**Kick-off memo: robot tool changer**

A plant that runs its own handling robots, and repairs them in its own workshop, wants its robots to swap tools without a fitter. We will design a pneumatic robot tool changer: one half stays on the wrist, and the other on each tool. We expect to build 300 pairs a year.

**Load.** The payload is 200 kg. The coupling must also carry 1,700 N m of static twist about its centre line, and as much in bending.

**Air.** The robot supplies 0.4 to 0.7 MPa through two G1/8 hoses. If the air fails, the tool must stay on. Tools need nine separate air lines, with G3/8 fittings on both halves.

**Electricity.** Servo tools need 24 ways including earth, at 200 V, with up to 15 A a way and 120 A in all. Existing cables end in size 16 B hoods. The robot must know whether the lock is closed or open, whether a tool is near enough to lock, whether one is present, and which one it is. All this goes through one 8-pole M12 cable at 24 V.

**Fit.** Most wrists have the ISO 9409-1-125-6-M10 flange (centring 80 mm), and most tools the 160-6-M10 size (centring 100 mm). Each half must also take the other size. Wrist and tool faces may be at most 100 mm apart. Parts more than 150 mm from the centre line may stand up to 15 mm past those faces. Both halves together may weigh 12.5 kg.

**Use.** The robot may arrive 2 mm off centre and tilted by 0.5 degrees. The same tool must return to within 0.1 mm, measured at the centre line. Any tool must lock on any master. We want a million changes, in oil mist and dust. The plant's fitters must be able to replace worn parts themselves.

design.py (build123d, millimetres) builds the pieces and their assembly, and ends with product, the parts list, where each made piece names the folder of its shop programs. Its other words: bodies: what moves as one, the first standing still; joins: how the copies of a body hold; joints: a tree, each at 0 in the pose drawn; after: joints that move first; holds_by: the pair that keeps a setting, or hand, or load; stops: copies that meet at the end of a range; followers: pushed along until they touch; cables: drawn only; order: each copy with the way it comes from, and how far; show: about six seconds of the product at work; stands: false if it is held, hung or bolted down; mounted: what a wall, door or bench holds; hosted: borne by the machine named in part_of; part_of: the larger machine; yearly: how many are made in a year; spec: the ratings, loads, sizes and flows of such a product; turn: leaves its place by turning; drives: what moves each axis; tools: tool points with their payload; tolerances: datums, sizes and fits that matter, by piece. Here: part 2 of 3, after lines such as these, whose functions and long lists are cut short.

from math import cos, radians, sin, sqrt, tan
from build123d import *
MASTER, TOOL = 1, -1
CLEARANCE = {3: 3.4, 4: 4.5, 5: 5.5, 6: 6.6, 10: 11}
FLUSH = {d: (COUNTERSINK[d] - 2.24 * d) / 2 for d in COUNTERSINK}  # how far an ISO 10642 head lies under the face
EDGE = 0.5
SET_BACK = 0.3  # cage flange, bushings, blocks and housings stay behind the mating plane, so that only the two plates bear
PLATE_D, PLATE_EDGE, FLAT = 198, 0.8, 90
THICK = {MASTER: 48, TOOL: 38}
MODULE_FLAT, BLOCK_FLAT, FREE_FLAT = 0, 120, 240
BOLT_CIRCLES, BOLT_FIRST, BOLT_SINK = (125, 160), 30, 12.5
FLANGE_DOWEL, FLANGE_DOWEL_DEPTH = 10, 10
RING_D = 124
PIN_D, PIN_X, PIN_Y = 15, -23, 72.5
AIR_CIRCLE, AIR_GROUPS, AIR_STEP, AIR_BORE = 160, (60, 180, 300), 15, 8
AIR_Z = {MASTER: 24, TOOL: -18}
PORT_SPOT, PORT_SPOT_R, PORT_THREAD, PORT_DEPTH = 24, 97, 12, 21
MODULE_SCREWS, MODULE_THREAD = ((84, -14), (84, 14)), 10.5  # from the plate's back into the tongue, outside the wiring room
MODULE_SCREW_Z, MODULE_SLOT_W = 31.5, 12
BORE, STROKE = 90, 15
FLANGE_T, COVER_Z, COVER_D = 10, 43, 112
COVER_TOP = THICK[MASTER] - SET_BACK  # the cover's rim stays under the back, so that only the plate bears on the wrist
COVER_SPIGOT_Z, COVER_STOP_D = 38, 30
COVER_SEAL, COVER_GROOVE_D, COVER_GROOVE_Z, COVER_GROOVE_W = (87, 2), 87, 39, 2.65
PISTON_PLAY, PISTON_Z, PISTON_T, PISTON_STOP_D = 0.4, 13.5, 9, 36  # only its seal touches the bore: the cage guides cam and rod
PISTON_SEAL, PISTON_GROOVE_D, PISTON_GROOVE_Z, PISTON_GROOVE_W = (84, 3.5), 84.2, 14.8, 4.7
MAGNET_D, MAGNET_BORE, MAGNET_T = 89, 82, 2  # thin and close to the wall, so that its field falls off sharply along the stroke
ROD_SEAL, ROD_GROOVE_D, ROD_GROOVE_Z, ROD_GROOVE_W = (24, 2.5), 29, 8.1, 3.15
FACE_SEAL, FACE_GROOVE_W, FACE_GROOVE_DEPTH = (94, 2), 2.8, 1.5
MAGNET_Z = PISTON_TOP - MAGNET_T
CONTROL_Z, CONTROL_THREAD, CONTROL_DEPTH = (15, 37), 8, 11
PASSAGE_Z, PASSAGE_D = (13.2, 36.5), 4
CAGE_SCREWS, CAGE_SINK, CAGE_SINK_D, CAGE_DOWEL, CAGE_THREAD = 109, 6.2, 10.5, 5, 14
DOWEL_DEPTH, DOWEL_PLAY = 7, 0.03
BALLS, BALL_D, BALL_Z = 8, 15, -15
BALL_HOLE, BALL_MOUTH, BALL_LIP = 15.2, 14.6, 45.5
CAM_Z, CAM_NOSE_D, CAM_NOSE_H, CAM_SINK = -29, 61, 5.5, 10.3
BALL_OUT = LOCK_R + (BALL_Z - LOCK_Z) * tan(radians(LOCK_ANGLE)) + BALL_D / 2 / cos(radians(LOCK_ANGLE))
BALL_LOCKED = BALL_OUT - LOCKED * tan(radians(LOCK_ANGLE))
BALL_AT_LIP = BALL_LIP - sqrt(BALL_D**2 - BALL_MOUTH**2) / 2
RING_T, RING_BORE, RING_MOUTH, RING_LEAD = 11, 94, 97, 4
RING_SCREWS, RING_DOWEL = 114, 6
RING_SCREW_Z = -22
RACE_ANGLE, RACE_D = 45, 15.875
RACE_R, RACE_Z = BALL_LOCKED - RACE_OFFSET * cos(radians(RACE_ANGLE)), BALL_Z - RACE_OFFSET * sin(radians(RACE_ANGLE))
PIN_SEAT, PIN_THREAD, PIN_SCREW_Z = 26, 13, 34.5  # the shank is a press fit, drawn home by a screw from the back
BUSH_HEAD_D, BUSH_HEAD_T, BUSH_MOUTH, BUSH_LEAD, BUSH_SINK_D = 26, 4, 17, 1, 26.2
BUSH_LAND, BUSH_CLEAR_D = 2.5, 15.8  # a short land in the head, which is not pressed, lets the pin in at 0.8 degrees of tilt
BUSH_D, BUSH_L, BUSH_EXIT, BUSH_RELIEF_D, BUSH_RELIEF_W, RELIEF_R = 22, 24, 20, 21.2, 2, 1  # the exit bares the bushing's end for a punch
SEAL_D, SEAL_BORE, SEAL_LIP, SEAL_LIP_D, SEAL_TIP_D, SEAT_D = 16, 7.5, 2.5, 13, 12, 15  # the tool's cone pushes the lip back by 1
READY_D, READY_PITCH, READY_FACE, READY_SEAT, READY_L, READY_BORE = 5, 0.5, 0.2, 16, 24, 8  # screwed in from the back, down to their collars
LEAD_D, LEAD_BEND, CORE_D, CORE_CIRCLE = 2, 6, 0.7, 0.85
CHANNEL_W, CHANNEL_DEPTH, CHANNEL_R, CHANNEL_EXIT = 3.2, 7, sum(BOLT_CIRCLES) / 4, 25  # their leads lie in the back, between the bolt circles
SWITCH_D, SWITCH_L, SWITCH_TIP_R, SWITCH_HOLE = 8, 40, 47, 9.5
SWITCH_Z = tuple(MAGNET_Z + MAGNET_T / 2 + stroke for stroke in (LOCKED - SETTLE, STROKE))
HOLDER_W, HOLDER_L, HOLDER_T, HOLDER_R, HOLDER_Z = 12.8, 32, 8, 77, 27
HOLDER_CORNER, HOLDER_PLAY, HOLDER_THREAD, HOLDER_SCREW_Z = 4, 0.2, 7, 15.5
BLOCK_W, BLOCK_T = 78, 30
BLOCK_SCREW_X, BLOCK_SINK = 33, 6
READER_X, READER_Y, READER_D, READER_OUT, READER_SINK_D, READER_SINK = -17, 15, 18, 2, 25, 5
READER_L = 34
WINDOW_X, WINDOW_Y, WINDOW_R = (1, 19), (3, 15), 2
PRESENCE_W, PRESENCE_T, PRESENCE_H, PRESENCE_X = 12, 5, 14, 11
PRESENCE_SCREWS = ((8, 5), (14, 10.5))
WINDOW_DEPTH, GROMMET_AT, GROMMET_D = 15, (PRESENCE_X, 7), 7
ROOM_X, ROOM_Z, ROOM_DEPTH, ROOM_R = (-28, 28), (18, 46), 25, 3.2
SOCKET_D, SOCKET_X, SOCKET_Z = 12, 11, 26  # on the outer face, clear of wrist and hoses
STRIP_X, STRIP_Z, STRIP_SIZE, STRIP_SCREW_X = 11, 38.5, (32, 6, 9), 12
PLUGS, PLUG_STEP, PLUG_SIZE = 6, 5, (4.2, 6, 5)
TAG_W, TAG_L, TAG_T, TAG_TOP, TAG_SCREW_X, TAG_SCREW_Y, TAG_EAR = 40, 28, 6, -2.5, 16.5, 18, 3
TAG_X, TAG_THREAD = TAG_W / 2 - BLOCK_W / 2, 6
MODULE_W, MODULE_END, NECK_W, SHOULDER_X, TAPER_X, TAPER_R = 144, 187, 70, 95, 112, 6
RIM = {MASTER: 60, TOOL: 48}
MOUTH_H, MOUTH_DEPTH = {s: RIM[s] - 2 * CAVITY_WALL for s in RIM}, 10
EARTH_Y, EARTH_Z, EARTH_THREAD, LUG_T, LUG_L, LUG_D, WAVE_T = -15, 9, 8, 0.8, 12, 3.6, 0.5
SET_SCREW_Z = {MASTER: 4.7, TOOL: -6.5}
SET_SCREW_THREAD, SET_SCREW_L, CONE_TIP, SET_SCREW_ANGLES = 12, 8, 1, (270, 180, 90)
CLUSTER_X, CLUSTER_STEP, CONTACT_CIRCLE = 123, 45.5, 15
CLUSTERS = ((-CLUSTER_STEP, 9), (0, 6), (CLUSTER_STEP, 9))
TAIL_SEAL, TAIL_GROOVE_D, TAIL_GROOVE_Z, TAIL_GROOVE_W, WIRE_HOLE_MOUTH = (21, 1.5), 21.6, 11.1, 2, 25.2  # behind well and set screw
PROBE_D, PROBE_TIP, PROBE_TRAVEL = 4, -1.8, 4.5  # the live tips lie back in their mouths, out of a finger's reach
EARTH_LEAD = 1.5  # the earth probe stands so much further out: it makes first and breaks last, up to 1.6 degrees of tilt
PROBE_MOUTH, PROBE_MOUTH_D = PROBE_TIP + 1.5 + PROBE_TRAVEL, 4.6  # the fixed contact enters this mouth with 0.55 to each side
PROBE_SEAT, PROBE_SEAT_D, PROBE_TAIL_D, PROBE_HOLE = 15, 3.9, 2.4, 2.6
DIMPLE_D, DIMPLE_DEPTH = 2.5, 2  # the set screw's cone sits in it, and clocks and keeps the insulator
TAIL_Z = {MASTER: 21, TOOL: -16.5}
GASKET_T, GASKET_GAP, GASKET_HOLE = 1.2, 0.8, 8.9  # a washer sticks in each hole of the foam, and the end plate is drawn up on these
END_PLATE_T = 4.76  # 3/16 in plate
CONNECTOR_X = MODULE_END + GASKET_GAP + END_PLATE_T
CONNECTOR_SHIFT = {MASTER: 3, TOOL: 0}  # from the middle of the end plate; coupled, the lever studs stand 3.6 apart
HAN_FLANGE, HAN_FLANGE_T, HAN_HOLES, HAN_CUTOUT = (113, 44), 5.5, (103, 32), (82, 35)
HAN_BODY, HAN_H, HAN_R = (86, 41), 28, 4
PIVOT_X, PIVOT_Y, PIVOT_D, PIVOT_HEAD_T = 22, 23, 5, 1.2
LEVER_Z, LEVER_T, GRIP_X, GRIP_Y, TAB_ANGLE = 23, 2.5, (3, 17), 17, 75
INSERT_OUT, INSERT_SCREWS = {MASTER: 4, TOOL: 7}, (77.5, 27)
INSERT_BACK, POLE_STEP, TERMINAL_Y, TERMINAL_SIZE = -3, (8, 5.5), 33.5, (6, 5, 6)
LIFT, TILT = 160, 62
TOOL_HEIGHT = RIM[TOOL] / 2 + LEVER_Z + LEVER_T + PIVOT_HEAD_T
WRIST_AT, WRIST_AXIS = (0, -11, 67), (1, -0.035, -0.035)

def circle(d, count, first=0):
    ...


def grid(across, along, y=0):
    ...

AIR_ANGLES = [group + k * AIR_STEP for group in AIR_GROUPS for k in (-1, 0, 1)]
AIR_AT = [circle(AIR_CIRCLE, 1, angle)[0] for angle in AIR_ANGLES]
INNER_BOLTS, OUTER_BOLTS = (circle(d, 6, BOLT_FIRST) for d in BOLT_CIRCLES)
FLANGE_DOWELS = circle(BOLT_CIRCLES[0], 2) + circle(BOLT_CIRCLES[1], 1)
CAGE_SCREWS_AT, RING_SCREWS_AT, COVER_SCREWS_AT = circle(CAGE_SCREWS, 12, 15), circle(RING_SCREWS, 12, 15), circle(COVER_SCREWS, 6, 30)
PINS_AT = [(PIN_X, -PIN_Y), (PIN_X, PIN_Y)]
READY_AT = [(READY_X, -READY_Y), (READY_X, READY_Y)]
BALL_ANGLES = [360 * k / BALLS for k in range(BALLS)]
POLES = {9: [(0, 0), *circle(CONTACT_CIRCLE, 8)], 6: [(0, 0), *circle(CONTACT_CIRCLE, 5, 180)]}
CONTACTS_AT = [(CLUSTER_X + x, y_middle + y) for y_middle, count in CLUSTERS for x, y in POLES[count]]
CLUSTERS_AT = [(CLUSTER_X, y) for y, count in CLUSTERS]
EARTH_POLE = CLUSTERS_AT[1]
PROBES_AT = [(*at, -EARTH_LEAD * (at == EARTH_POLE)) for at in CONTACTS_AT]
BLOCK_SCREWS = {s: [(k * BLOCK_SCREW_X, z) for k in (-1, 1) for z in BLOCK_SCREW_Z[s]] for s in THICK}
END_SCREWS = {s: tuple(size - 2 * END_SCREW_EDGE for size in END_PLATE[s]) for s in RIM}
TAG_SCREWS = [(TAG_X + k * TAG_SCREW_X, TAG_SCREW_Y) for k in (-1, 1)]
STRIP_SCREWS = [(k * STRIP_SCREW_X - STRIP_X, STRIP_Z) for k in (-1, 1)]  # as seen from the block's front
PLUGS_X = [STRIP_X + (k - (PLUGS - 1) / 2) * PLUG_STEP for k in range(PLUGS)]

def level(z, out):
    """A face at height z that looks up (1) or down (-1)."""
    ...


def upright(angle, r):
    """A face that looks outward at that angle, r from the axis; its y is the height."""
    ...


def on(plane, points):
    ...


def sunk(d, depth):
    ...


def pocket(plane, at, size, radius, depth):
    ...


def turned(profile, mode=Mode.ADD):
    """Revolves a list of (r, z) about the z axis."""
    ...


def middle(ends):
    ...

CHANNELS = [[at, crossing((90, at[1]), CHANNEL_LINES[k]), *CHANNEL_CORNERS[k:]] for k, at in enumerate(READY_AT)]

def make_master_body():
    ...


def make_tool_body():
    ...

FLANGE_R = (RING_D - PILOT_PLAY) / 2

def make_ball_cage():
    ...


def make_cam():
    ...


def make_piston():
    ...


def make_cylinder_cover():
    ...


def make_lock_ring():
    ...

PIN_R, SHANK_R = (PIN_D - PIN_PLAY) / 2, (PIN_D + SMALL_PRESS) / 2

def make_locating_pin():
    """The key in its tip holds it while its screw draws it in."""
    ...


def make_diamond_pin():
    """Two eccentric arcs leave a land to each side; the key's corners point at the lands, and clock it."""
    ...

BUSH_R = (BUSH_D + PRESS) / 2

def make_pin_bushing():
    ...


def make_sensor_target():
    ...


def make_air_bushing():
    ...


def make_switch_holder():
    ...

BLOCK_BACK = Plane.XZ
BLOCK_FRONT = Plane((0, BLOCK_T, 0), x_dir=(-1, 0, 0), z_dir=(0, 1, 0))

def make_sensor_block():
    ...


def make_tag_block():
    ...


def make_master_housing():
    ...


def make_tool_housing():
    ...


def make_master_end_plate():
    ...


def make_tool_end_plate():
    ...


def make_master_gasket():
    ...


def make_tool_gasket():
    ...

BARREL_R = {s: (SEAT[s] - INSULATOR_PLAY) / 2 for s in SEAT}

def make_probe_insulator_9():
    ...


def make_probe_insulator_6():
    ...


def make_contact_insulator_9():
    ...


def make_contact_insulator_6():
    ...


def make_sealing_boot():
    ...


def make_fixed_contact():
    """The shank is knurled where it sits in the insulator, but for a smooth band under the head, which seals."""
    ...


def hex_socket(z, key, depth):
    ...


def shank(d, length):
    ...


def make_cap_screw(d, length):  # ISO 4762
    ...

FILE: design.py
def make_countersunk_screw(d, length):  # ISO 10642
    with BuildPart() as part:
        turned([*shank(d, length), (d / 2, -0.62 * d), (1.12 * d, 0), (0, 0)])
        hex_socket(0, {3: 2, 4: 2.5, 5: 3}[d], 0.44 * d)
    return part.part


def make_button_screw(d, length):  # ISO 7380
    with BuildPart() as part:
        turned([*shank(d, length), (d / 2, 0), (0.95 * d, 0), (0.95 * d, 0.08 * d), (0.86 * d, 0.22 * d), (0.66 * d, 0.42 * d), (0.39 * d, 0.55 * d), (0, 0.55 * d)])
        hex_socket(0.55 * d, {3: 2, 4: 2.5}[d], 0.35 * d)
    return part.part


def make_set_screw(d, length):  # ISO 4027
    with BuildPart() as part:
        turned([(0, -length), (CONE_TIP / 2, -length), (d / 2, (d - CONE_TIP) / 2 - length), (d / 2, 0), (0, 0)])
        hex_socket(0, d / 2, 0.6 * d)
    return part.part


def make_nut():  # ISO 4032 M4
    with BuildPart() as part:
        with BuildSketch():
            RegularPolygon(3.5, 6, major_radius=False, rotation=30)
            Circle(2, mode=Mode.SUBTRACT)
        extrude(amount=3.2)
    return part.part


def make_washer(thick):  # ISO 7089 M4, and DIN 137 M4 pressed flat
    with BuildPart() as part:
        with BuildSketch():
            Circle(9 / 2)
            Circle(4.3 / 2, mode=Mode.SUBTRACT)
        extrude(amount=thick)
    return part.part


def make_dowel(d, length):  # ISO 2338
    with BuildPart() as part:
        Cylinder(d / 2, length, align=(Align.CENTER, Align.CENTER, Align.MIN))
        chamfer(part.edges().filter_by(GeomType.CIRCLE), d / 10)
    return part.part


def make_o_ring(bore, cord):
    with BuildPart() as part:
        Torus((bore + cord) / 2, cord / 2)
    return part.part


def make_ball():
    with BuildPart() as part:
        Sphere(BALL_D / 2)
    return part.part


def make_ring_magnet():
    with BuildPart() as part:
        turned([(MAGNET_BORE / 2 + EDGE, 0), (MAGNET_D / 2, 0), (MAGNET_D / 2, MAGNET_T), (MAGNET_BORE / 2, MAGNET_T), (MAGNET_BORE / 2, EDGE)])
    return part.part


def make_barrel_switch(d, length):
    """A barrel proximity switch; its sensing face lies at z = 0."""
    with BuildPart() as part:
        turned([(0, 0), (d / 2 - 0.2, 0), (d / 2, 0.2), (d / 2, length - 2), (d / 2 - 1, length - 2), (d / 2 - 1, length), (0, length)])
    return part.part


def make_ready_switch():
    with BuildPart() as part:
        add(make_barrel_switch(READY_D, READY_L))
        with BuildSketch(Plane.XY.offset(READY_SEAT - READY_FACE)):
            RegularPolygon(3, 6, major_radius=False)
        extrude(amount=4)
    return part.part


def make_presence_switch():
    with BuildPart() as part:
        with Locations((PRESENCE_X, WINDOW_Y[0] + PRESENCE_T / 2, EDGE + PRESENCE_H / 2)):
            Box(PRESENCE_W, PRESENCE_T, PRESENCE_H)
        with Locations((PRESENCE_X + PRESENCE_W / 2 - 2, WINDOW_Y[0] + PRESENCE_T + 3, EDGE + PRESENCE_H / 2)):
            Box(4, 6, PRESENCE_H)
        with on(BLOCK_BACK.offset(-WINDOW_Y[0]), PRESENCE_SCREWS):
            sunk(3, PRESENCE_T - EDGE)
    return part.part


def make_reading_head():
    r = READER_D / 2
    with BuildPart() as part:
        turned([(0, 0), (r - EDGE, 0), (r, EDGE), (r, READER_L - EDGE), (r - EDGE, READER_L), (0, READER_L)])
    return part.part


def make_reader_nut():
    with BuildPart() as part:
        with BuildSketch():
            Circle(READER_SINK_D / 2 - 1)
            Circle(READER_D / 2, mode=Mode.SUBTRACT)
            with PolarLocations(READER_SINK_D / 2 - 1, 4):
                Rectangle(2, 3, mode=Mode.SUBTRACT)
        extrude(amount=-4)
    return part.part


def make_sensor_socket():  # M12 A-coded panel inlet, with pins
    r, length = SOCKET_D / 2, BLOCK_T - ROOM_DEPTH
    with BuildPart() as part:
        turned([(0, -length), (r, -length), (r, 14), (4.5, 14), (4.5, 6), (0, 6)])
        with BuildSketch():
            RegularPolygon(7.5, 6, major_radius=False)
        extrude(amount=4)
        with on(level(6, 1), [(0, 0), *circle(5.5, 7)]):
            Cylinder(0.4, 6, align=(Align.CENTER, Align.CENTER, Align.MIN))
    return part.part


STRIP_FACE = ROOM_DEPTH - STRIP_SIZE[1]
PLUG_FACE = STRIP_FACE - PLUG_SIZE[1]


def make_sensor_distributor():  # bought
    with BuildPart() as part:
        with Locations((STRIP_X, STRIP_FACE, STRIP_Z)):
            Box(*STRIP_SIZE, align=(Align.CENTER, Align.MIN, Align.CENTER))
        with on(BLOCK_FRONT.offset(ROOM_DEPTH - BLOCK_T), STRIP_SCREWS):
            sunk(3, STRIP_SIZE[1] - 0.2)
    return part.part


def make_sensor_plug():  # bought
    """A rib along one side keys it."""
    with BuildPart() as part:
        Box(*PLUG_SIZE, align=(Align.CENTER, Align.MIN, Align.CENTER))
        with Locations((0, 0, PLUG_SIZE[2] / 2)):
            Box(1, PLUG_SIZE[1], 1, align=(Align.CENTER, Align.MIN, Align.CENTER))
    return part.part


def make_lead_grommet():
    r, wall = GROMMET_D / 2 + 0.2, ROOM_Z[0] - WINDOW_DEPTH
    with BuildPart() as part:
        turned([(LEAD_D / 2, -wall), (r - EDGE, -wall), (r, EDGE - wall), (r, 0), (r + 1, 0), (r + 1, 1), (LEAD_D / 2, 1)])
    return part.part


def make_tag():
    with BuildPart() as part:
        with BuildSketch(Plane.XY.offset(TAG_TOP)):
            with Locations((TAG_X, BLOCK_T - TAG_L / 2)):
                RectangleRounded(TAG_W - 0.6, TAG_L, 0.8)
        extrude(amount=-TAG_T)
        for k, (x, y) in zip((-1, 1), TAG_SCREWS):
            pocket(Plane.XY.offset(TAG_TOP), (x + k * 2, y), (11, 8), 2, TAG_T - TAG_EAR)
        with on(level(TAG_TOP, 1), TAG_SCREWS):
            sunk(CLEARANCE[3], TAG_T)
    return part.part


def make_probe_barrel():
    r, tail = PROBE_D / 2, PROBE_TAIL_D / 2
    with BuildPart() as part:
        turned([
            (1.25, PROBE_MOUTH), (r, PROBE_MOUTH), (r, PROBE_SEAT), (tail, PROBE_SEAT), (tail, TAIL_Z[MASTER]), (0, TAIL_Z[MASTER]),
            (0, PROBE_SEAT - 1), (1.6, PROBE_SEAT - 1), (1.6, PROBE_MOUTH + 1), (1.25, PROBE_MOUTH + 1),
        ])
    return part.part


def make_probe_plunger():
    with BuildPart() as part:
        turned([
            (0, PROBE_TIP), (1.7, PROBE_TIP), (1.7, PROBE_TIP + 1.5), (1.22, PROBE_TIP + 1.5), (1.22, PROBE_MOUTH + 1),
            (1.57, PROBE_MOUTH + 1), (1.57, PROBE_MOUTH + 5), (0, PROBE_MOUTH + 5),
        ])
        fillet(part.edges().group_by(Axis.Z)[0].filter_by(GeomType.CIRCLE), 1)
    return part.part


def make_earth_lug():  # DIN 46234 4-2.5
    with BuildPart() as part:
        with BuildSketch():
            Circle(4)
            Rectangle(LUG_L, LUG_D, align=(Align.MIN, Align.CENTER))
            Circle(4.3 / 2, mode=Mode.SUBTRACT)
        extrude(amount=LUG_T)
        with BuildSketch(Plane.YZ.offset(LUG_L)):
            with Locations((0, LUG_D / 2 + 0.1)):
                Circle(LUG_D / 2)
        extrude(amount=-5)
    return part.part


def make_connector_housing():  # bought
    with BuildPart() as part:
        with BuildSketch(Plane.YZ):
            RectangleRounded(*HAN_FLANGE, HAN_R)
        extrude(amount=HAN_FLANGE_T)
        with BuildSketch(Plane.YZ):
            RectangleRounded(*HAN_BODY, HAN_R)
        extrude(amount=HAN_H)
        pocket(upright(0, HAN_H), (0, 0), HAN_CUTOUT, 2, HAN_H)
        with on(upright(0, HAN_FLANGE_T), grid(*HAN_HOLES)):
            sunk(CLEARANCE[4], HAN_FLANGE_T)
        # Four headed studs for the levers
        for out in (-1, 1):
            for d, start, stop in ((10, HAN_BODY[1] / 2, LEVER_Z), (PIVOT_D, LEVER_Z, LEVER_Z + LEVER_T), (8.5, LEVER_Z + LEVER_T, LEVER_Z + LEVER_T + PIVOT_HEAD_T)):
                with on(level(out * start, out), [(PIVOT_X, -PIVOT_Y), (PIVOT_X, PIVOT_Y)]):
                    Cylinder(d / 2, stop - start, align=(Align.CENTER, Align.CENTER, Align.MIN))
    return part.part


INSERT_POLES = [[((column - 3.5) * POLE_STEP[0], (row - 1.5) * POLE_STEP[1]) for column in range(8)] for row in range(4)]


def insert_body(side):
    with BuildPart() as part:
        with BuildSketch(Plane.YZ.offset(INSERT_BACK)):
            RectangleRounded(HAN_CUTOUT[0] - 10, HAN_CUTOUT[1] - 3, 2)
        extrude(amount=HAN_H - INSERT_BACK)
        with BuildSketch(Plane.YZ.offset(HAN_H - 8)):
            RectangleRounded(*HAN_CUTOUT, 2)
        extrude(amount=8)
        with BuildSketch(Plane.YZ.offset(HAN_H)):
            RectangleRounded(HAN_CUTOUT[0] - 18, HAN_CUTOUT[1] - 3, 2)
        extrude(amount=INSERT_OUT[side])
        with on(upright(0, HAN_H), grid(*INSERT_SCREWS)):
            Cylinder(2, 2, align=(Align.CENTER, Align.CENTER, Align.MIN))
    return part.part


def make_connector_insert():  # bought
    """The tool half is the outlet, and has the sockets."""
    with BuildPart() as part:
        add(insert_body(TOOL))
        with on(upright(0, HAN_H + INSERT_OUT[TOOL]), sum(INSERT_POLES, [])):
            sunk(3, 10)
    return part.part


def make_pin_insert():  # bought
    """The master is the inlet: its pins stand in a collar, and the live cable ends in sockets."""
    front = upright(0, HAN_H + INSERT_OUT[MASTER])
    with BuildPart() as part:
        add(insert_body(MASTER))
        pocket(front, (0, 0), (HAN_CUTOUT[0] - 20, HAN_CUTOUT[1] - 6), 1, 12)
        with on(front.offset(-12), sum(INSERT_POLES, [])):
            Cylinder(1.25, 10, align=(Align.CENTER, Align.CENTER, Align.MIN))
    return part.part


def make_earth_terminal():  # on the insert's steel frame, which also earths the connector's shell; bought
    with BuildPart() as part:
        Box(*TERMINAL_SIZE, align=(Align.MAX, Align.CENTER, Align.CENTER))
        with Locations(upright(180, TERMINAL_SIZE[0])):
            Cylinder(2.4, 2, align=(Align.CENTER, Align.CENTER, Align.MIN))
    return part.part


def make_lever():  # bought
    """Two hooked steel cheeks, about the pivot; a strip inside the grip joins them."""
    with BuildPart() as part:
        for out in (-1, 1):
            with BuildSketch(Plane.XY.offset(out * LEVER_Z)):
                with BuildLine():
                    Line((GRIP_X[0], GRIP_Y), (GRIP_X[1], GRIP_Y))
                    ThreePointArc((GRIP_X[1], GRIP_Y), (23, 8), (25, -1))
                    ThreePointArc((25, -1), (20.5, -5), (16.5, -0.5))
                    ThreePointArc((16.5, -0.5), (17, 3), (15, 6))
                    ThreePointArc((15, 6), (9, 6.5), (5.5, 1))
                    ThreePointArc((5.5, 1), (-0.5, -6), (-7, 1))
                    ThreePointArc((-7, 1), (-4, 10), (GRIP_X[0], GRIP_Y))
                make_face()
                Circle(PIVOT_D / 2, mode=Mode.SUBTRACT)
            extrude(amount=out * LEVER_T, dir=(0, 0, 1))
            # Stiffening bead and locking roller
            with BuildSketch(Plane.XY.offset(out * (LEVER_Z + LEVER_T))):
                with BuildLine() as bead:
                    ThreePointArc((0.5, 7), (11, 12), (21, 3))
                SlotArc(bead.line.edge(), 4)
                with Locations((21, -1)):
                    Circle(1.5)
            extrude(amount=out * 0.7, dir=(0, 0, 1))
            with on(level(out * LEVER_Z, -out), [(20.5, -0.5)]):
                Cylinder(3.5, 2, align=(Align.CENTER, Align.CENTER, Align.MIN))
            with Locations((middle(GRIP_X), GRIP_Y + 4, out * (LEVER_Z + 0.75))):
                Box(6, 8, 1.5)
        with Locations((middle(GRIP_X), GRIP_Y + 7.5, 0)):
            Box(6, 1, 2 * LEVER_Z)
    return part.part


def make_lever_grip():
    outer = LEVER_Z + LEVER_T + 0.5
    with BuildPart() as part:
        with BuildSketch(Plane.XY):
            Polygon((GRIP_X[0] - 1, GRIP_Y), (GRIP_X[1] + 1, GRIP_Y), (GRIP_X[1] - 1.5, GRIP_Y + 10), (GRIP_X[0] + 1, GRIP_Y + 10), align=None)
        extrude(amount=outer, both=True)
        fillet(part.edges().group_by(Axis.Y)[-1].filter_by(Axis.X), 2)
        with Locations((middle(GRIP_X), GRIP_Y, 0)):
            Box(30, 13, 2 * LEVER_Z - 2, mode=Mode.SUBTRACT)
        # Thumb tab
        with BuildSketch(Plane(Pos(GRIP_X[1] - 2, GRIP_Y + 8.5) * Rot(0, 0, TAB_ANGLE) * Plane.XZ.location)) as tab:
            Polygon((-1, -20), (11, -18), (11, 18), (-1, 20), align=None)
            fillet(tab.vertices().group_by(Axis.X)[-1], 4)
        extrude(amount=1.4, both=True)
        add(make_lever(), mode=Mode.SUBTRACT)
    return part.part


# ---- Places

TOOL_AT = Pos(0, 0, TOOL_HEIGHT)
MASTER_AT = TOOL_AT * Pos(WRIST_AT) * Location((0, 0, 0), WRIST_AXIS, -TILT) * Pos(-Vector(WRIST_AT)) * Pos(0, 0, LIFT)
AT = {MASTER: MASTER_AT, TOOL: TOOL_AT}
BLOCK_AT = {s: AT[s] * Rot(0, 0, BLOCK_FLAT - 90) * Pos(0, FLAT) for s in AT}
END_AT = {s: AT[s] * Pos(CONNECTOR_X, 0, s * RIM[s] / 2) for s in AT}
CONNECTOR_AT = {s: END_AT[s] * Pos(0, 0, CONNECTOR_SHIFT[s]) for s in AT}
TERMINAL_Z = {s: INSERT_POLES[::s][0][0][1] for s in AT}
LEVERS_AT = [CONNECTOR_AT[s] * Rot(turn, 0, 0) * Pos(PIVOT_X, PIVOT_Y) for s in (MASTER, TOOL) for turn in (0, 180)]
EARTH_AT = {s: AT[s] * upright(0, MODULE_END - MOUTH_DEPTH).location * Pos(EARTH_Y, s * EARTH_Z) for s in AT}
INSULATORS_AT = [Pos(*at) * Rot(0, 0, angle - 180) for at, angle in zip(CLUSTERS_AT, SET_SCREW_ANGLES)]
SET_SCREWS_AT = {s: [place * upright(180, BARREL_R[s] + SET_SCREW_L - (DIMPLE_D - CONE_TIP) / 2).location * Pos(0, SET_SCREW_Z[s]) for place in INSULATORS_AT] for s in AT}


def places(frame, plane, points):
    return [frame * plane.location * Pos(*point) for point in points]


def point(frame, *xyz):
    return list((frame * Pos(*xyz)).position)


def way(frame, *xyz):
    return list((frame * Pos(*xyz)).position - frame.position)


def copies(name, first, last):
    return [f"{name}-{k}" for k in range(first, last + 1)]


if __name__ == "__main__":
    ball, air_bushing, pin_bushing, target = make_ball(), make_air_bushing(), make_pin_bushing(), make_sensor_target()
    probe_insulator, contact_insulator, boot, contact = make_probe_insulator_9(), make_contact_insulator_9(), make_sealing_boot(), make_fixed_contact()
    barrel, plunger, tail_seal, plug = make_probe_barrel(), make_probe_plunger(), make_o_ring(*TAIL_SEAL), make_sensor_plug()
    terminal, lever, grip = make_earth_terminal(), make_lever(), make_lever_grip()
    piston_switch, ready_switch = make_barrel_switch(SWITCH_D, SWITCH_L), make_ready_switch()
    mounting_bolt, cage_screw, m6_screw, block_screw = make_cap_screw(10, 50), make_cap_screw(6, 16), make_cap_screw(6, 20), make_cap_screw(4, 30)
    cover_screw, switch_screw, set_screw = make_countersunk_screw(4, 12), make_countersunk_screw(3, 6), make_set_screw(4, SET_SCREW_L)
    connector_bolt, connector_screw, nut = make_countersunk_screw(4, 14), make_countersunk_screw(5, 10), make_nut()
    tag_screw, washer, wave_washer = make_button_screw(3, 8), make_washer(GASKET_GAP), make_washer(WAVE_T)
    earth_lug, earth_screw, module_screw, strip_screw = make_earth_lug(), make_cap_screw(4, 8), make_cap_screw(6, 25), make_countersunk_screw(3, 10)
    assembly = Compound(children=[
        TOOL_AT * make_tool_body(),  # Tool body-1
        TOOL_AT * make_lock_ring(),  # Lock ring-1
        TOOL_AT * Pos(RING_SCREWS / 2, 0, -RING_T - DOWEL_DEPTH) * make_dowel(RING_DOWEL, 12),  # Ring dowel-1
        *[place * m6_screw for place in places(TOOL_AT, level(RING_SCREW_Z, -1), RING_SCREWS_AT)],  # Ring screw
        *[place * pin_bushing for place in places(TOOL_AT, level(-SET_BACK, 1), PINS_AT)],  # Pin bushing
        *[place * target for place in places(TOOL_AT, Plane.XY, READY_AT)],  # Sensor target
        MASTER_AT * make_master_body(),  # Master body-1
        MASTER_AT * make_ball_cage(),  # Ball cage-1
        MASTER_AT * Pos(CAGE_SCREWS / 2, 0, FLANGE_T + DOWEL_DEPTH - 12) * make_dowel(CAGE_DOWEL, 12),  # Cage dowel-1
        *[place * cage_screw for place in places(MASTER_AT, level(CAGE_SINK, -1), CAGE_SCREWS_AT)],  # Cage screw
        MASTER_AT * Pos(0, 0, ROD_GROOVE_Z + ROD_GROOVE_W / 2) * make_o_ring(*ROD_SEAL),  # Rod seal-1
        MASTER_AT * Pos(0, 0, FLANGE_T - FACE_GROOVE_DEPTH / 2) * make_o_ring(*FACE_SEAL),  # Cage seal-1
        MASTER_AT * make_piston(),  # Piston-1
        MASTER_AT * Pos(0, 0, PISTON_GROOVE_Z + PISTON_GROOVE_W / 2) * make_o_ring(*PISTON_SEAL),  # Piston seal-1
        MASTER_AT * Pos(0, 0, MAGNET_Z) * make_ring_magnet(),  # Ring magnet-1
        MASTER_AT * make_cam(),  # Cam-1
        MASTER_AT * level(CAM_Z + CAM_SINK, -1).location * make_cap_screw(10, 20),  # Cam screw-1
        *[MASTER_AT * Rot(0, 0, angle) * Pos(BALL_OUT, 0, BALL_Z) * ball for angle in BALL_ANGLES],  # Ball
        MASTER_AT * make_cylinder_cover(),  # Cylinder cover-1
        MASTER_AT * Pos(0, 0, COVER_GROOVE_Z + COVER_GROOVE_W / 2) * make_o_ring(*COVER_SEAL),  # Cover seal-1
        *[place * cover_screw for place in places(MASTER_AT, level(COVER_TOP - FLUSH[4], 1), COVER_SCREWS_AT)],  # Cover screw
        MASTER_AT * Pos(*PINS_AT[0]) * make_locating_pin(),  # Locating pin-1
        MASTER_AT * Pos(*PINS_AT[1]) * make_diamond_pin(),  # Diamond pin-1
        *[place * m6_screw for place in places(MASTER_AT, level(PIN_SCREW_Z, 1), PINS_AT)],  # Pin screw
        *[place * air_bushing for place in places(MASTER_AT, Plane.XY, AIR_AT)],  # Air bushing
        *[place * mounting_bolt for place in places(MASTER_AT, level(BOLT_SINK, -1), INNER_BOLTS)],  # Mounting bolt
        MASTER_AT * Pos(*FLANGE_DOWELS[0], THICK[MASTER] - FLANGE_DOWEL_DEPTH) * make_dowel(FLANGE_DOWEL, 20),  # Flange dowel-1
        *[place * ready_switch for place in places(MASTER_AT, level(READY_FACE, 1), READY_AT)],  # Ready switch
        MASTER_AT * upright(BLOCK_FLAT, HOLDER_R).location * Pos(0, HOLDER_Z) * make_switch_holder(),  # Switch holder-1
        MASTER_AT * upright(BLOCK_FLAT, HOLDER_R + HOLDER_T).location * Pos(0, HOLDER_SCREW_Z) * make_cap_screw(3, 14),  # Holder screw-1
        *[place * piston_switch for place in places(MASTER_AT, upright(BLOCK_FLAT, SWITCH_TIP_R), [(0, z) for z in SWITCH_Z])],  # Piston switch
        BLOCK_AT[MASTER] * make_sensor_block(),  # Sensor block-1
        BLOCK_AT[MASTER] * Pos(READER_X, READER_Y, -READER_OUT) * make_reading_head(),  # Reading head-1
        BLOCK_AT[MASTER] * Pos(READER_X, READER_Y, READER_SINK) * make_reader_nut(),  # Reader nut-1
        BLOCK_AT[MASTER] * make_presence_switch(),  # Presence switch-1
        *[place * switch_screw for place in places(BLOCK_AT[MASTER], BLOCK_BACK.offset(-FLUSH[3]), PRESENCE_SCREWS)],  # Switch screw
        BLOCK_AT[MASTER] * Pos(*GROMMET_AT, ROOM_Z[0]) * make_lead_grommet(),  # Lead grommet-1
        BLOCK_AT[MASTER] * BLOCK_FRONT.location * Pos(-SOCKET_X, SOCKET_Z) * make_sensor_socket(),  # Sensor socket-1
        BLOCK_AT[MASTER] * make_sensor_distributor(),  # Sensor distributor-1
        *[BLOCK_AT[MASTER] * Pos(x, PLUG_FACE, STRIP_Z) * plug for x in PLUGS_X],  # Sensor plug
        *[place * strip_screw for place in places(BLOCK_AT[MASTER], BLOCK_FRONT.offset(-FLUSH[3]), STRIP_SCREWS)],  # Distributor screw
        BLOCK_AT[TOOL] * make_tag_block(),  # Tag block-1
        BLOCK_AT[TOOL] * make_tag(),  # Tag-1
        *[place * tag_screw for place in places(BLOCK_AT[TOOL], level(TAG_TOP - TAG_T + TAG_EAR, 1), TAG_SCREWS)],  # Tag screw
        *[place * block_screw for s in AT for place in places(BLOCK_AT[s], BLOCK_FRONT.offset(-BLOCK_SINK), BLOCK_SCREWS[s])],  # Block screw
        MASTER_AT * make_master_housing(),  # Master housing-1
        TOOL_AT * make_tool_housing(),  # Tool housing-1
        *[place * module_screw for s in AT for place in places(AT[s], level(s * MODULE_SCREW_Z, s), MODULE_SCREWS)],  # Module screw
        *[EARTH_AT[s] * earth_lug for s in AT],  # Earth lug
        *[EARTH_AT[s] * Pos(0, 0, LUG_T) * wave_washer for s in AT],  # Earth washer
        *[EARTH_AT[s] * Pos(0, 0, LUG_T + WAVE_T) * earth_screw for s in AT],  # Earth screw
        *[MASTER_AT * place * probe_insulator for place in INSULATORS_AT[::2]],  # Probe insulator 9
        MASTER_AT * INSULATORS_AT[1] * make_probe_insulator_6(),  # Probe insulator 6-1
        *[place * boot for place in places(MASTER_AT, Plane.XY, CLUSTERS_AT)],  # Sealing boot
        *[place * barrel for place in places(MASTER_AT, Plane.XY, PROBES_AT)],  # Probe barrel
        *[place * plunger for place in places(MASTER_AT, Plane.XY, PROBES_AT)],  # Probe plunger
        *[TOOL_AT * place * contact_insulator for place in INSULATORS_AT[::2]],  # Contact insulator 9
        TOOL_AT * INSULATORS_AT[1] * make_contact_insulator_6(),  # Contact insulator 6-1
        *[place * contact for place in places(TOOL_AT, Plane.XY, CONTACTS_AT)],  # Fixed contact
        *[place * tail_seal for s in AT for place in places(AT[s], level(s * TAIL_GROOVE_Z, 1), CLUSTERS_AT)],  # Insulator seal
        *[AT[s] * place * set_screw for s in AT for place in SET_SCREWS_AT[s]],  # Set screw
        END_AT[MASTER] * upright(0, -END_PLATE_T - (GASKET_T + GASKET_GAP) / 2).location * make_master_gasket(),  # Master gasket-1

        END_AT[TOOL] * upright(0, -END_PLATE_T - (GASKET_T + GASKET_GAP) / 2).location * make_tool_gasket(),  # Tool gasket-1
        *[place * washer for s in AT for place in places(END_AT[s], upright(0, -END_PLATE_T - GASKET_GAP), grid(*END_SCREWS[s]))],  # Stop washer
        END_AT[MASTER] * upright(0, 0).location * make_master_end_plate(),  # Master end plate-1
        END_AT[TOOL] * upright(0, 0).location * make_tool_end_plate(),  # Tool end plate-1
        *[place * cover_screw for s in AT for place in places(END_AT[s], upright(0, -FLUSH[4]), grid(*END_SCREWS[s]))],  # End plate screw
        CONNECTOR_AT[MASTER] * make_connector_housing(),  # Master connector-1
        CONNECTOR_AT[TOOL] * make_connector_housing(),  # Tool connector-1
        CONNECTOR_AT[MASTER] * make_pin_insert(),  # Pin insert-1
        CONNECTOR_AT[TOOL] * make_connector_insert(),  # Connector insert-1
        *[CONNECTOR_AT[s] * Pos(INSERT_BACK, TERMINAL_Y, TERMINAL_Z[s]) * terminal for s in AT],  # Earth terminal
        *[place * lever for place in LEVERS_AT],  # Lever
        *[place * grip for place in LEVERS_AT],  # Lever grip
        *[place * connector_bolt for place in places(CONNECTOR_AT[MASTER], upright(180, END_PLATE_T - FLUSH[4]), grid(*HAN_HOLES))],  # Connector bolt
        *[place * nut for place in places(CONNECTOR_AT[MASTER], upright(0, HAN_FLANGE_T), grid(*HAN_HOLES))],  # Connector nut
        *[place * connector_screw for place in places(CONNECTOR_AT[TOOL], upright(180, END_PLATE_T - FLUSH[5]), grid(*HAN_HOLES))],  # Connector screw
    ])


def made(folder, material, finish, **more):
    return {"folder": folder, "material": material, "finish": finish, **more}


def thread(male, d, pitch, start, end):
    return {"male": male, "d": d, "pitch": pitch, "from": list(start), "to": list(end)}


BLACK, STEEL, HARD = "#262628 anodised aluminium", "bright steel", "case-hardening steel 16MnCr5"
CONNECTOR = "heavy-duty bulkhead connector size 16 B with flange gasket, two locking levers and crimp insert, 32 poles and earth, 16 A 500 V"
PROBE = "sealed spring contact probe with knurled barrel, 15 A, 4.5 mm travel, 2 N"
DISTRIBUTOR = "potted six-way sensor distributor with sealed, keyed 3-pole plugs, 24 V 2 A"

PIECES = {
    "Master body": made("master_body", "aluminium 7075-T6", BLACK, threads=[thread(False, READY_D, READY_PITCH, (x, y, 0), (x, y, READY_SEAT)) for x, y in READY_AT]),
    "Tool body": made("tool_body", "aluminium 7075-T6", BLACK),
    "Ball cage": made("ball_cage", HARD, STEEL),
    "Cam": made("cam", "bearing steel 100Cr6", STEEL),
    "Lock ring": made("lock_ring", HARD, STEEL),
    "Locating pin": made("locating_pin", HARD, STEEL),
    "Diamond pin": made("diamond_pin", HARD, STEEL),
    "Pin bushing": made("pin_bushing", HARD, STEEL),
    "Piston": made("piston", "aluminium 7075-T6", "grey anodised aluminium"),
    "Cylinder cover": made("cylinder_cover", "aluminium 7075-T6", BLACK),
    "Sensor target": made("sensor_target", "free-cutting steel 11SMnPb30", "blackened steel"),
    "Air bushing": made("air_bushing", "rubber NBR", "black rubber"),
    "Switch holder": made("switch_holder", "aluminium 6061-T6", "aluminium"),
    "Sensor block": made("sensor_block", "aluminium 6061-T6", BLACK, threads=[thread(False, READER_D, 1, (READER_X, READER_Y, READER_SINK), (READER_X, READER_Y, ROOM_Z[0]))]),
    "Tag block": made("tag_block", "aluminium 6061-T6", BLACK),
    "Master housing": made("master_housing", "aluminium 6061-T6", BLACK),
    "Tool housing": made("tool_housing", "aluminium 6061-T6", BLACK),
    "Master end plate": made("master_end_plate", "aluminium 6061-T6", BLACK),
    "Tool end plate": made("tool_end_plate", "aluminium 6061-T6", BLACK),
    "Master gasket": made("master_gasket", "foam", "black rubber"),
    "Tool gasket": made("tool_gasket", "foam", "black rubber"),
    "Probe insulator 9": made("probe_insulator_9", "phenolic laminate", "#3c3c3e plastic"),
    "Probe insulator 6": made("probe_insulator_6", "phenolic laminate", "#3c3c3e plastic"),
    "Contact insulator 9": made("contact_insulator_9", "phenolic laminate", "#2c2c2e plastic"),
    "Contact insulator 6": made("contact_insulator_6", "phenolic laminate", "#2c2c2e plastic"),
    "Sealing boot": made("sealing_boot", "rubber NBR", "black rubber"),
    "Fixed contact": made("fixed_contact", "brass C360", "gold"),
    "Ball": {"bought": "BALL 15", "finish": "chrome"},
    "Rod seal": {"bought": "ORING 24x2.5", "material": "rubber NBR"},
    "Cage seal": {"bought": "ORING 94x2", "material": "rubber NBR"},
    "Piston seal": {"bought": "ORING 84x3.5", "material": "rubber NBR"},
    "Cover seal": {"bought": "ORING 87x2", "material": "rubber NBR"},
    "Insulator seal": {"bought": "ORING 21x1.5", "material": "rubber NBR"},
    "Ring magnet": {"bought": "plastic-bonded ferrite ring magnet 89 x 82 x 2, axial, 0.25 T", "finish": "#3a3632 plastic", "material": "PA6", "grams": 7},
    "Mounting bolt": {"bought": "ISO4762 M10x50", "finish": "blackened steel", "hosted": True},
    "Cam screw": {"bought": "ISO4762 M10x20", "finish": STEEL},
    "Cage screw": {"bought": "ISO4762 M6x16", "finish": STEEL},
    "Ring screw": {"bought": "ISO4762 M6x20", "finish": "blackened steel"},
    "Pin screw": {"bought": "ISO4762 M6x20", "finish": "blackened steel"},
    "Module screw": {"bought": "ISO4762 M6x25", "finish": "blackened steel"},
    "Block screw": {"bought": "ISO4762 M4x30", "finish": "blackened steel"},
    "Earth screw": {"bought": "ISO4762 M4x8", "finish": STEEL},
    "Earth washer": {"bought": "DIN137 M4", "finish": STEEL},
    "Stop washer": {"bought": "ISO7089 M4", "finish": STEEL},
    "Earth lug": {"bought": "ring terminal DIN 46234 4-2.5", "finish": "tin", "material": "copper", "grams": 0.7},
    "Holder screw": {"bought": "ISO4762 M3x14", "finish": "blackened steel"},
    "Cover screw": {"bought": "ISO10642 M4x12", "finish": "blackened steel"},
    "End plate screw": {"bought": "ISO10642 M4x12", "finish": "blackened steel"},
    "Switch screw": {"bought": "ISO10642 M3x6", "finish": "blackened steel"},
    "Distributor screw": {"bought": "ISO10642 M3x10", "finish": "blackened steel"},
    "Connector bolt": {"bought": "ISO10642 M4x14", "finish": STEEL},
    "Connector nut": {"bought": "ISO4032 M4", "finish": STEEL},
    "Connector screw": {"bought": "countersunk thread-forming screw DIN 7500 M5x10", "finish": STEEL, "material": "steel", "grams": 2.2, "threads": [thread(True, 5, -0.8, (0, 0, -3.1), (0, 0, -10))]},
    "Tag screw": {"bought": "ISO7380 M3x8", "finish": "blackened steel"},
    "Set screw": {"bought": "cone-point set screw ISO 4027 M4x8", "finish": "blackened steel", "material": "steel", "grams": 0.6, "threads": [thread(True, 4, 0.7, (0, 0, 0), (0, 0, 1.5 - SET_SCREW_L))]},
    "Cage dowel": {"bought": "ISO2338 5x12"},
    "Ring dowel": {"bought": "ISO2338 6x12"},
    "Flange dowel": {"bought": "ISO2338 10x20"},
    "Piston switch": {"bought": "magnetic cylinder switch M8x1, 8 mT, 24 V PNP", "finish": "nickel", "material": "brass", "grams": 12, "threads": [thread(True, SWITCH_D, 1, (0, 0, 0), (0, 0, SWITCH_L - 2))]},
    "Ready switch": {
        "bought": "inductive proximity switch M5x0.5 with hexagon collar, 1.5 mm range, 24 V PNP", "finish": "#d8d8d8 plastic", "material": "stainless steel", "grams": 3,
        "threads": [thread(True, READY_D, READY_PITCH, (0, 0, 0), (0, 0, READY_SEAT - READY_FACE))],
    },
    "Presence switch": {
        "bought": "flat inductive proximity switch, factor 1, with two brass M3 inserts, 3 mm range on steel and aluminium, 24 V PNP", "finish": "#e4e4e4 plastic", "material": "PBT-GF30", "grams": 3,
        "threads": [thread(False, 3, 0.5, (x, WINDOW_Y[0], z), (x, WINDOW_Y[0] + PRESENCE_T - EDGE, z)) for x, z in PRESENCE_SCREWS],
    },
    "Reading head": {"bought": "short RFID reading head M18x1, 24 V, IO-Link, with lead", "finish": "#8c8c8c plastic", "material": "brass", "grams": 35, "threads": [thread(True, READER_D, 1, (0, 0, 0), (0, 0, READER_L))]},
    "Reader nut": {"bought": "slotted ring nut M18x1", "finish": "nickel", "material": "brass", "grams": 5, "threads": [thread(False, READER_D, 1, (0, 0, 0), (0, 0, -4))]},
    "Sensor socket": {"bought": "M12 panel inlet, male, 8-pole 2 A", "finish": "nickel", "material": "brass", "grams": 12, "threads": [thread(True, SOCKET_D, 1, (0, 0, 0), (0, 0, ROOM_DEPTH - BLOCK_T))]},
    "Sensor distributor": {
        "bought": DISTRIBUTOR, "finish": "#2a2a2c plastic", "material": "PBT-GF30", "grams": 4,
        "threads": [thread(False, 3, 0.5, (-x, ROOM_DEPTH, z), (-x, STRIP_FACE + 0.2, z)) for x, z in STRIP_SCREWS],
    },
    "Sensor plug": {"bought": DISTRIBUTOR, "finish": "#e4e4e4 plastic", "material": "PBT-GF30", "grams": 0.3},
    "Lead grommet": {"bought": "slit cable grommet for a 7 mm hole and a 2 mm lead", "finish": "black rubber", "material": "rubber NBR", "grams": 0.2},
    "Tag": {"bought": "passive RFID tag 40 x 28 x 6", "finish": "#2a2a2c plastic", "material": "PBT-GF30", "grams": 9},
    "Probe barrel": {"bought": PROBE, "finish": "gold", "material": "brass", "grams": 0.7},
    "Probe plunger": {"bought": PROBE, "finish": "gold", "material": "brass", "grams": 0.5},
    "Master connector": {"bought": CONNECTOR, "finish": "#b9bbbc paint", "material": "aluminium A380", "grams": 85},
    "Tool connector": {"bought": CONNECTOR, "finish": "#b9bbbc paint", "material": "aluminium A380", "grams": 85},
    "Pin insert": {"bought": CONNECTOR, "finish": "#c4c5c2 plastic", "material": "PC", "grams": 85},
    "Connector insert": {"bought": CONNECTOR, "finish": "#8e8f8c plastic", "material": "PC", "grams": 95},
    "Earth terminal": {"bought": CONNECTOR, "finish": "zinc steel", "material": "steel", "grams": 2},
    "Lever": {"bought": CONNECTOR, "finish": "stainless steel", "material": "stainless steel 304", "grams": 22},
    "Lever grip": {"bought": CONNECTOR, "finish": "#3446a8 plastic", "material": "PC", "grams": 6},
}

N = len(CONTACTS_AT)
SLOTS = [(0, 9), (9, 15), (15, 24)]
PROBE_INSULATORS = ["Probe insulator 9-1", "Probe insulator 6-1", "Probe insulator 9-2"]
CONTACT_INSULATORS = ["Contact insulator 9-1", "Contact insulator 6-1", "Contact insulator 9-2"]
CLUSTER_OF = [k for k, (y, count) in enumerate(CLUSTERS) for pole in range(count)]
LEVER_BODY = ["master", "master", "tool", "tool"]
BODY = {MASTER: "master", TOOL: "tool"}
INSERT = {MASTER: "Pin insert-1", TOOL: "Connector insert-1"}


def put(side, names, direction, travel, **more):
    return {"put": [names] if isinstance(names, str) else names, "from": way(AT[side], *direction), "travel": travel, **more}


def outward(angle):
    return (*circle(2, 1, angle)[0], 0)


def module_steps(side):
    """The module is built, wired and closed aside; then its tongue goes into the plate, and is screwed from the plate's back."""
    name, n = BODY[side].title(), 0 if side == MASTER else 1
    front, back, end = (0, 0, -side), (0, 0, side), (1, 0, 0)
    blocks = []
    for k, (first, last) in enumerate(SLOTS):
        if side == MASTER:
            steps = [
                {"put": [PROBE_INSULATORS[k]]},
                *[put(side, [f"Probe barrel-{i}", f"Probe plunger-{i}"], front, 25) for i in range(first + 1, last + 1)],
                put(side, f"Sealing boot-{k + 1}", front, 10),
            ]
        else:
            steps = [{"put": [CONTACT_INSULATORS[k]]}, put(side, copies("Fixed contact", first + 1, last), front, 20)]
        steps.append(put(side, f"Insulator seal-{3 * n + k + 1}", back, 12))
        blocks += [{"group": f"{name} block {k + 1}", "steps": steps}, put(side, f"@{name} block {k + 1}", front, 30)]
    return [
        {"group": f"{name} module", "steps": [
            {"put": [f"{name} housing-1"]}, *[put(side, f"Earth {what}-{n + 1}", end, 25) for what in ("lug", "washer", "screw")], *blocks,
            *[put(side, f"Set screw-{3 * n + k + 1}", outward(angle), 40) for k, angle in enumerate(SET_SCREW_ANGLES)],
            put(side, f"{name} gasket-1", end, 10),
            put(side, copies("Stop washer", 4 * n + 1, 4 * n + 4), end, 10),
            {"group": f"{name} end", "steps": [
                {"put": [f"{name} end plate-1"]},
                put(side, [f"{name} connector-1", INSERT[side], f"Earth terminal-{n + 1}", *copies("Lever", 2 * n + 1, 2 * n + 2), *copies("Lever grip", 2 * n + 1, 2 * n + 2)], end, 20),
                put(side, copies("Connector bolt" if side == MASTER else "Connector screw", 1, 4), (-1, 0, 0), 20),
                *[{"put": [f"Connector nut-{k + 1}"], "path": [way(MASTER_AT, 5, 0, 0), way(MASTER_AT, 0, y, 0)]} for k, (y, z) in enumerate(grid(*HAN_HOLES)) if side == MASTER],
            ]},
            put(side, f"@{name} end", end, 15),
            put(side, copies("End plate screw", 4 * n + 1, 4 * n + 4), end, 50),
        ]},
        put(side, f"@{name} module", end, 30),
        put(side, copies("Module screw", 2 * n + 1, 2 * n + 2), back, 45),
    ]


UP, DOWN, REAR = (0, 0, 1), (0, 0, -1), outward(BLOCK_FLAT)
MASTER_STEPS = [
    {"put": ["Master body-1"]},
    put(MASTER, "Cage dowel-1", DOWN, 25),
    {"group": "cage", "steps": [{"put": ["Ball cage-1"]}, put(MASTER, "Rod seal-1", UP, 10), put(MASTER, "Cage seal-1", UP, 10)]},
    put(MASTER, "@cage", DOWN, 20),
    put(MASTER, copies("Cage screw", 1, 12), DOWN, 60),
    {"group": "piston", "steps": [{"put": ["Piston-1"]}, put(MASTER, "Piston seal-1", UP, 10), put(MASTER, "Ring magnet-1", UP, 10)]},
    put(MASTER, "@piston", UP, 70),
    *[{"put": [f"Ball-{k + 1}"], "path": [way(MASTER_AT, *circle(-2 * BALL_D - 2, 1, angle)[0], 0), way(MASTER_AT, 0, 0, -30)]} for k, angle in enumerate(BALL_ANGLES)],
    # The balls stick in their grease, and the cam's lead-in rolls them out to their lips
    put(MASTER, "Cam-1", DOWN, 30, aside={f"Ball-{k + 1}": way(MASTER_AT, *circle(2 * (BALL_AT_LIP - BALL_OUT), 1, angle)[0], 0) for k, angle in enumerate(BALL_ANGLES)}),
    put(MASTER, "Cam screw-1", DOWN, 40),
    {"group": "cover", "steps": [{"put": ["Cylinder cover-1"]}, put(MASTER, "Cover seal-1", DOWN, 10)]},
    put(MASTER, "@cover", UP, 20),
    put(MASTER, copies("Cover screw", 1, 6), UP, 20),
    put(MASTER, "Flange dowel-1", UP, 15),
    put(MASTER, ["Locating pin-1", "Diamond pin-1"], DOWN, 30),
    put(MASTER, copies("Pin screw", 1, 2), UP, 40),
    put(MASTER, copies("Ready switch", 1, 2), UP, 50),
    put(MASTER, copies("Air bushing", 1, 9), DOWN, 15),
    {"group": "preset switches", "steps": [{"put": ["Switch holder-1"]}, put(MASTER, copies("Piston switch", 1, 2), REAR, 40)]},
    put(MASTER, "@preset switches", REAR, 45),
    put(MASTER, "Holder screw-1", REAR, 30),
    {"group": "sensor block", "steps": [
        {"put": ["Sensor block-1"]},
        put(MASTER, "Presence switch-1", DOWN, 20),
        put(MASTER, copies("Switch screw", 1, 2), outward(BLOCK_FLAT + 180), 10),
        {"put": ["Lead grommet-1"], "path": [way(MASTER_AT, 0, 0, 5), way(BLOCK_AT[MASTER], 0, -15, 0)]},
        put(MASTER, "Sensor socket-1", REAR, 15),
        put(MASTER, "Reading head-1", DOWN, 40),
        put(MASTER, "Reader nut-1", DOWN, 10),
        put(MASTER, ["Sensor distributor-1", *copies("Sensor plug", 1, PLUGS)], outward(BLOCK_FLAT + 180), 30),
        put(MASTER, copies("Distributor screw", 1, 2), REAR, 15),
    ]},
    put(MASTER, "@sensor block", REAR, 20),
    put(MASTER, copies("Block screw", 1, 4), REAR, 40),
    *module_steps(MASTER),
    put(MASTER, copies("Mounting bolt", 1, 6), DOWN, 100),
]
TOOL_STEPS = [
    {"put": ["Tool body-1"]},
    put(TOOL, copies("Pin bushing", 1, 2), UP, 30),
    put(TOOL, copies("Sensor target", 1, 2), UP, 15),
    put(TOOL, "Ring dowel-1", UP, 25),
    put(TOOL, "Lock ring-1", UP, 20),
    put(TOOL, copies("Ring screw", 1, 12), DOWN, 45),
    put(TOOL, "Tag block-1", REAR, 20),
    put(TOOL, copies("Block screw", 5, 8), REAR, 40),
    put(TOOL, "Tag-1", UP, 15),
    put(TOOL, copies("Tag screw", 1, 2), UP, 15),
    *module_steps(TOOL),
]

WIRE_D, WIRE_BEND, EARTH_COLOUR = 2.2, 7, "green and yellow plastic"
INSERT_X = CONNECTOR_X + INSERT_BACK
ALONG_X, ALONG_Y = (1, 0, 0), (0, 1, 0)


def wire(side, frame, d, finish, *through):
    return {"d": d, "finish": finish, "through": [[BODY[side], point(frame, *at), way(frame, *along)] for at, along in through]}


def module_wires(side):
    """One wire from each live contact: it rises to the level of its row of the insert, and runs along that level to its pole."""
    rows, wires, column = INSERT_POLES[::side], [], 0
    middle_z, lowest = side * RIM[side] / 2 + CONNECTOR_SHIFT[side], TAIL_Z[side] + side * WIRE_BEND
    for y_middle, count in CLUSTERS:
        across = count // 3
        poles = sorted(POLES[count], key=lambda pole: -round(pole[0], 1))
        for row in range(3):
            for k, (x, y) in enumerate(sorted(poles[row * across:(row + 1) * across], key=lambda pole: pole[1])):
                y_pole, z = rows[row + 1][column + k]
                x, y, z = CLUSTER_X + x, y_middle + y, middle_z + z
                run = max(z, lowest, key=abs)
                if (x, y) != EARTH_POLE:
                    wires.append(wire(side, AT[side], WIRE_D, "black plastic", ((x, y, TAIL_Z[side]), (0, 0, side)), ((x + abs(run - TAIL_Z[side]), y, run), ALONG_X), ((INSERT_X, y_pole, z), ALONG_X)))
        column += across
    return wires


def earth_wires(side):
    """The middle contact and the housing's lug both end on the insert's earth terminal."""
    x, y, z = INSERT_X - TERMINAL_SIZE[0] / 2, TERMINAL_Y - TERMINAL_SIZE[1] / 2, side * RIM[side] / 2 + CONNECTOR_SHIFT[side] + TERMINAL_Z[side]
    tail, terminal = TAIL_Z[side] - EARTH_LEAD * (side == MASTER), ((x, y, z), ALONG_Y)
    return [
        wire(side, AT[side], WIRE_D, EARTH_COLOUR, ((*EARTH_POLE, tail), (0, 0, side)), ((CLUSTER_X + WIRE_BEND, 0, tail + side * WIRE_BEND), ALONG_X),
             ((x - 20, 0, z), ALONG_X), ((x, 20, z), ALONG_Y), terminal),
        wire(side, AT[side], WIRE_D, EARTH_COLOUR, ((MODULE_END - MOUTH_DEPTH + LUG_D / 2, EARTH_Y + LUG_L, side * EARTH_Z), ALONG_Y), terminal),
    ]


def along_channel(corners, z):
    """Both ends of each bend, with the way in which the lead runs there."""
    corners, through = [Vector(*corner, z) for corner in corners], []
    for before, here, after in zip(corners, corners[1:], corners[2:]):
        into, out = (here - before).normalized(), (after - here).normalized()
        reach = LEAD_BEND * tan(radians(into.get_angle(out)) / 2)
        through += [(tuple(here - into * reach), tuple(into)), (tuple(here + out * reach), tuple(out))]
    return [*through, (tuple(corners[-1]), REAR)]


def with_cores(sheath):
    """A sheath, and the cores for plus, minus and signal that are twisted inside it."""
    sections = [Plane(at, z_dir=along) for body, at, along in sheath["through"]]
    run = lambda xy: [[BODY[MASTER], list(section.from_local_coords(xy)), list(section.z_dir)] for section in sections]
    return [sheath, *[{"d": CORE_D, "finish": f"{colour} plastic", "through": run(xy)} for colour, xy in zip(("brown", "blue", "black"), circle(CORE_CIRCLE, 3))]]


def sensor_leads():
    """A sheathed three-core lead from each sensor to its plug, and the flat cable from the distributor to the M12 inlet."""
    block_at, plugs = BLOCK_AT[MASTER], [((x, PLUG_FACE, STRIP_Z), ALONG_Y) for x in PLUGS_X]
    lead = lambda frame, *through: wire(MASTER, frame, LEAD_D, "grey plastic", *through)
    leads = [
        lead(block_at, ((READER_X, READER_Y, READER_L - READER_OUT), UP), ((READER_X + LEAD_BEND + EDGE, READER_Y, STRIP_Z), ALONG_X), ((PLUGS_X[0] - PLUG_SIZE[0] / 2, READER_Y, STRIP_Z), ALONG_X)),
        *[lead(block_at, ((0, SWITCH_TIP_R + SWITCH_L - FLAT, z), ALONG_Y), plug) for z, plug in zip(SWITCH_Z[::-1], plugs[1:3])],
        lead(block_at, ((*GROMMET_AT, EDGE + PRESENCE_H), UP), ((*GROMMET_AT, STRIP_Z - LEAD_BEND), UP), plugs[3]),
    ]
    for k, (corners, plug) in enumerate(zip(CHANNELS, plugs[4:])):
        (x, y), z = corners[0], THICK[MASTER] - CHANNEL_DEPTH + (k + 0.5) * (LEAD_D + 0.2)
        rise = [((x, y, READY_FACE + READY_L), UP), ((x, y, z - LEAD_BEND), UP), ((x - LEAD_BEND, y, z), (-1, 0, 0))]
        leads.append(lead(MASTER_AT, *rise, *along_channel(corners, z)))
        leads[-1]["through"] += lead(block_at, plug)["through"]
    flat = wire(MASTER, block_at, 1, "grey plastic", ((SOCKET_X, ROOM_DEPTH, SOCKET_Z), (0, -1, 0)), ((SOCKET_X, middle((STRIP_FACE, ROOM_DEPTH)), STRIP_Z - STRIP_SIZE[2] / 2), UP))
    return [*(cable for sheath in leads for cable in with_cores(sheath)), flat]


def air_flow(side, inlet, outlet, bore, **more):
    return {"of": "air", "bar": 7, "in": point(AT[side], *inlet), "out": point(AT[side], *outlet), "bore": bore, **more}


AIR_FLOWS = [
    *[air_flow(MASTER, (*circle(2 * FLAT - 8, 1, FREE_FLAT)[0], z), (*circle(BORE - 4, 1, FREE_FLAT)[0], room), PASSAGE_D - 1) for z, room in zip(CONTROL_Z, (middle((FLANGE_T, PISTON_Z)), COVER_SPIGOT_Z - 3))],
    *[air_flow(s, (*circle(2 * PORT_SPOT_R - 8, 1, AIR_ANGLES[0])[0], AIR_Z[s]), (*AIR_AT[0], s * 5), SEAL_BORE - 0.5) for s in AT],
]

# Any tool must clamp on any master: what sets the height of the balls and the races, and the pins' places and fits, are held close.
# The cam's tapers are ground together with its land, and traced to 0.01 on the radius.
SEAT_PLACE, HOLE_POSITION = 0.02, 0.04


def plate_tolerances(side, seat, depth):
    """From the mating face and the recess: the floor for cage or ring, and the seats of pins or bushings."""
    pins = [[x, y, side * depth / 2] for x, y in PINS_AT]
    return {
        "datums": [[*circle(AIR_CIRCLE, 1, FREE_FLAT)[0], 0], [-RING_D / 2, 0, side * seat / 2], pins[0]],
        "features": [{"at": [-RING_SCREWS / 2, 0, side * seat], "place": SEAT_PLACE}, *[{"at": at, "size": "H7", "position": HOLE_POSITION} for at in pins]],
    }


def lock_tolerances(seat_z, dowel_circle, dowel, track):
    """From the seat, the pilot and the dowel hole: the eight tracks of the balls."""
    return {
        "datums": [[-RING_SCREWS / 2, 0, seat_z], [-FLANGE_R, 0, seat_z / 2], [dowel_circle / 2, (dowel + DOWEL_PLAY) / 2, seat_z / 2]],
        "features": [{"at": point(Rot(0, 0, angle) * track, 0, 0, 0), "size": "H7", "position": HOLE_POSITION} for angle in BALL_ANGLES],
    }


PIN_FITS = {"features": [{"at": [PIN_R, 0, -BUSH_HEAD_T], "size": "js5"}, {"at": [SHANK_R, 0, PIN_SEAT / 2], "size": "js5"}]}
TOLERANCES = {
    "Master body": plate_tolerances(MASTER, FLANGE_T, PIN_SEAT),
    "Tool body": plate_tolerances(TOOL, RING_T, BUSH_L),
    "Ball cage": lock_tolerances(FLANGE_T, CAGE_SCREWS, CAGE_DOWEL, Pos(BALL_LOCKED, 0, BALL_Z - BALL_HOLE / 2)),
    "Lock ring": lock_tolerances(-RING_T, RING_SCREWS, RING_DOWEL, Pos(RACE_R, 0, RACE_Z) * Rot(0, -RACE_ANGLE, 0) * Pos(RACE_D / 2, 0, 0)),
    "Locating pin": PIN_FITS,
    "Diamond pin": PIN_FITS,
    "Pin bushing": {"features": [{"at": [PIN_D / 2, 0, -BUSH_LEAD - BUSH_LAND / 2], "size": "JS6"}, {"at": [BUSH_R, 0, -BUSH_L / 2], "size": "js5"}]},
}

product = {
    "name": "Pneumatic robot tool changer, 200 kg",
    "yearly": 300,
    "pieces": PIECES,
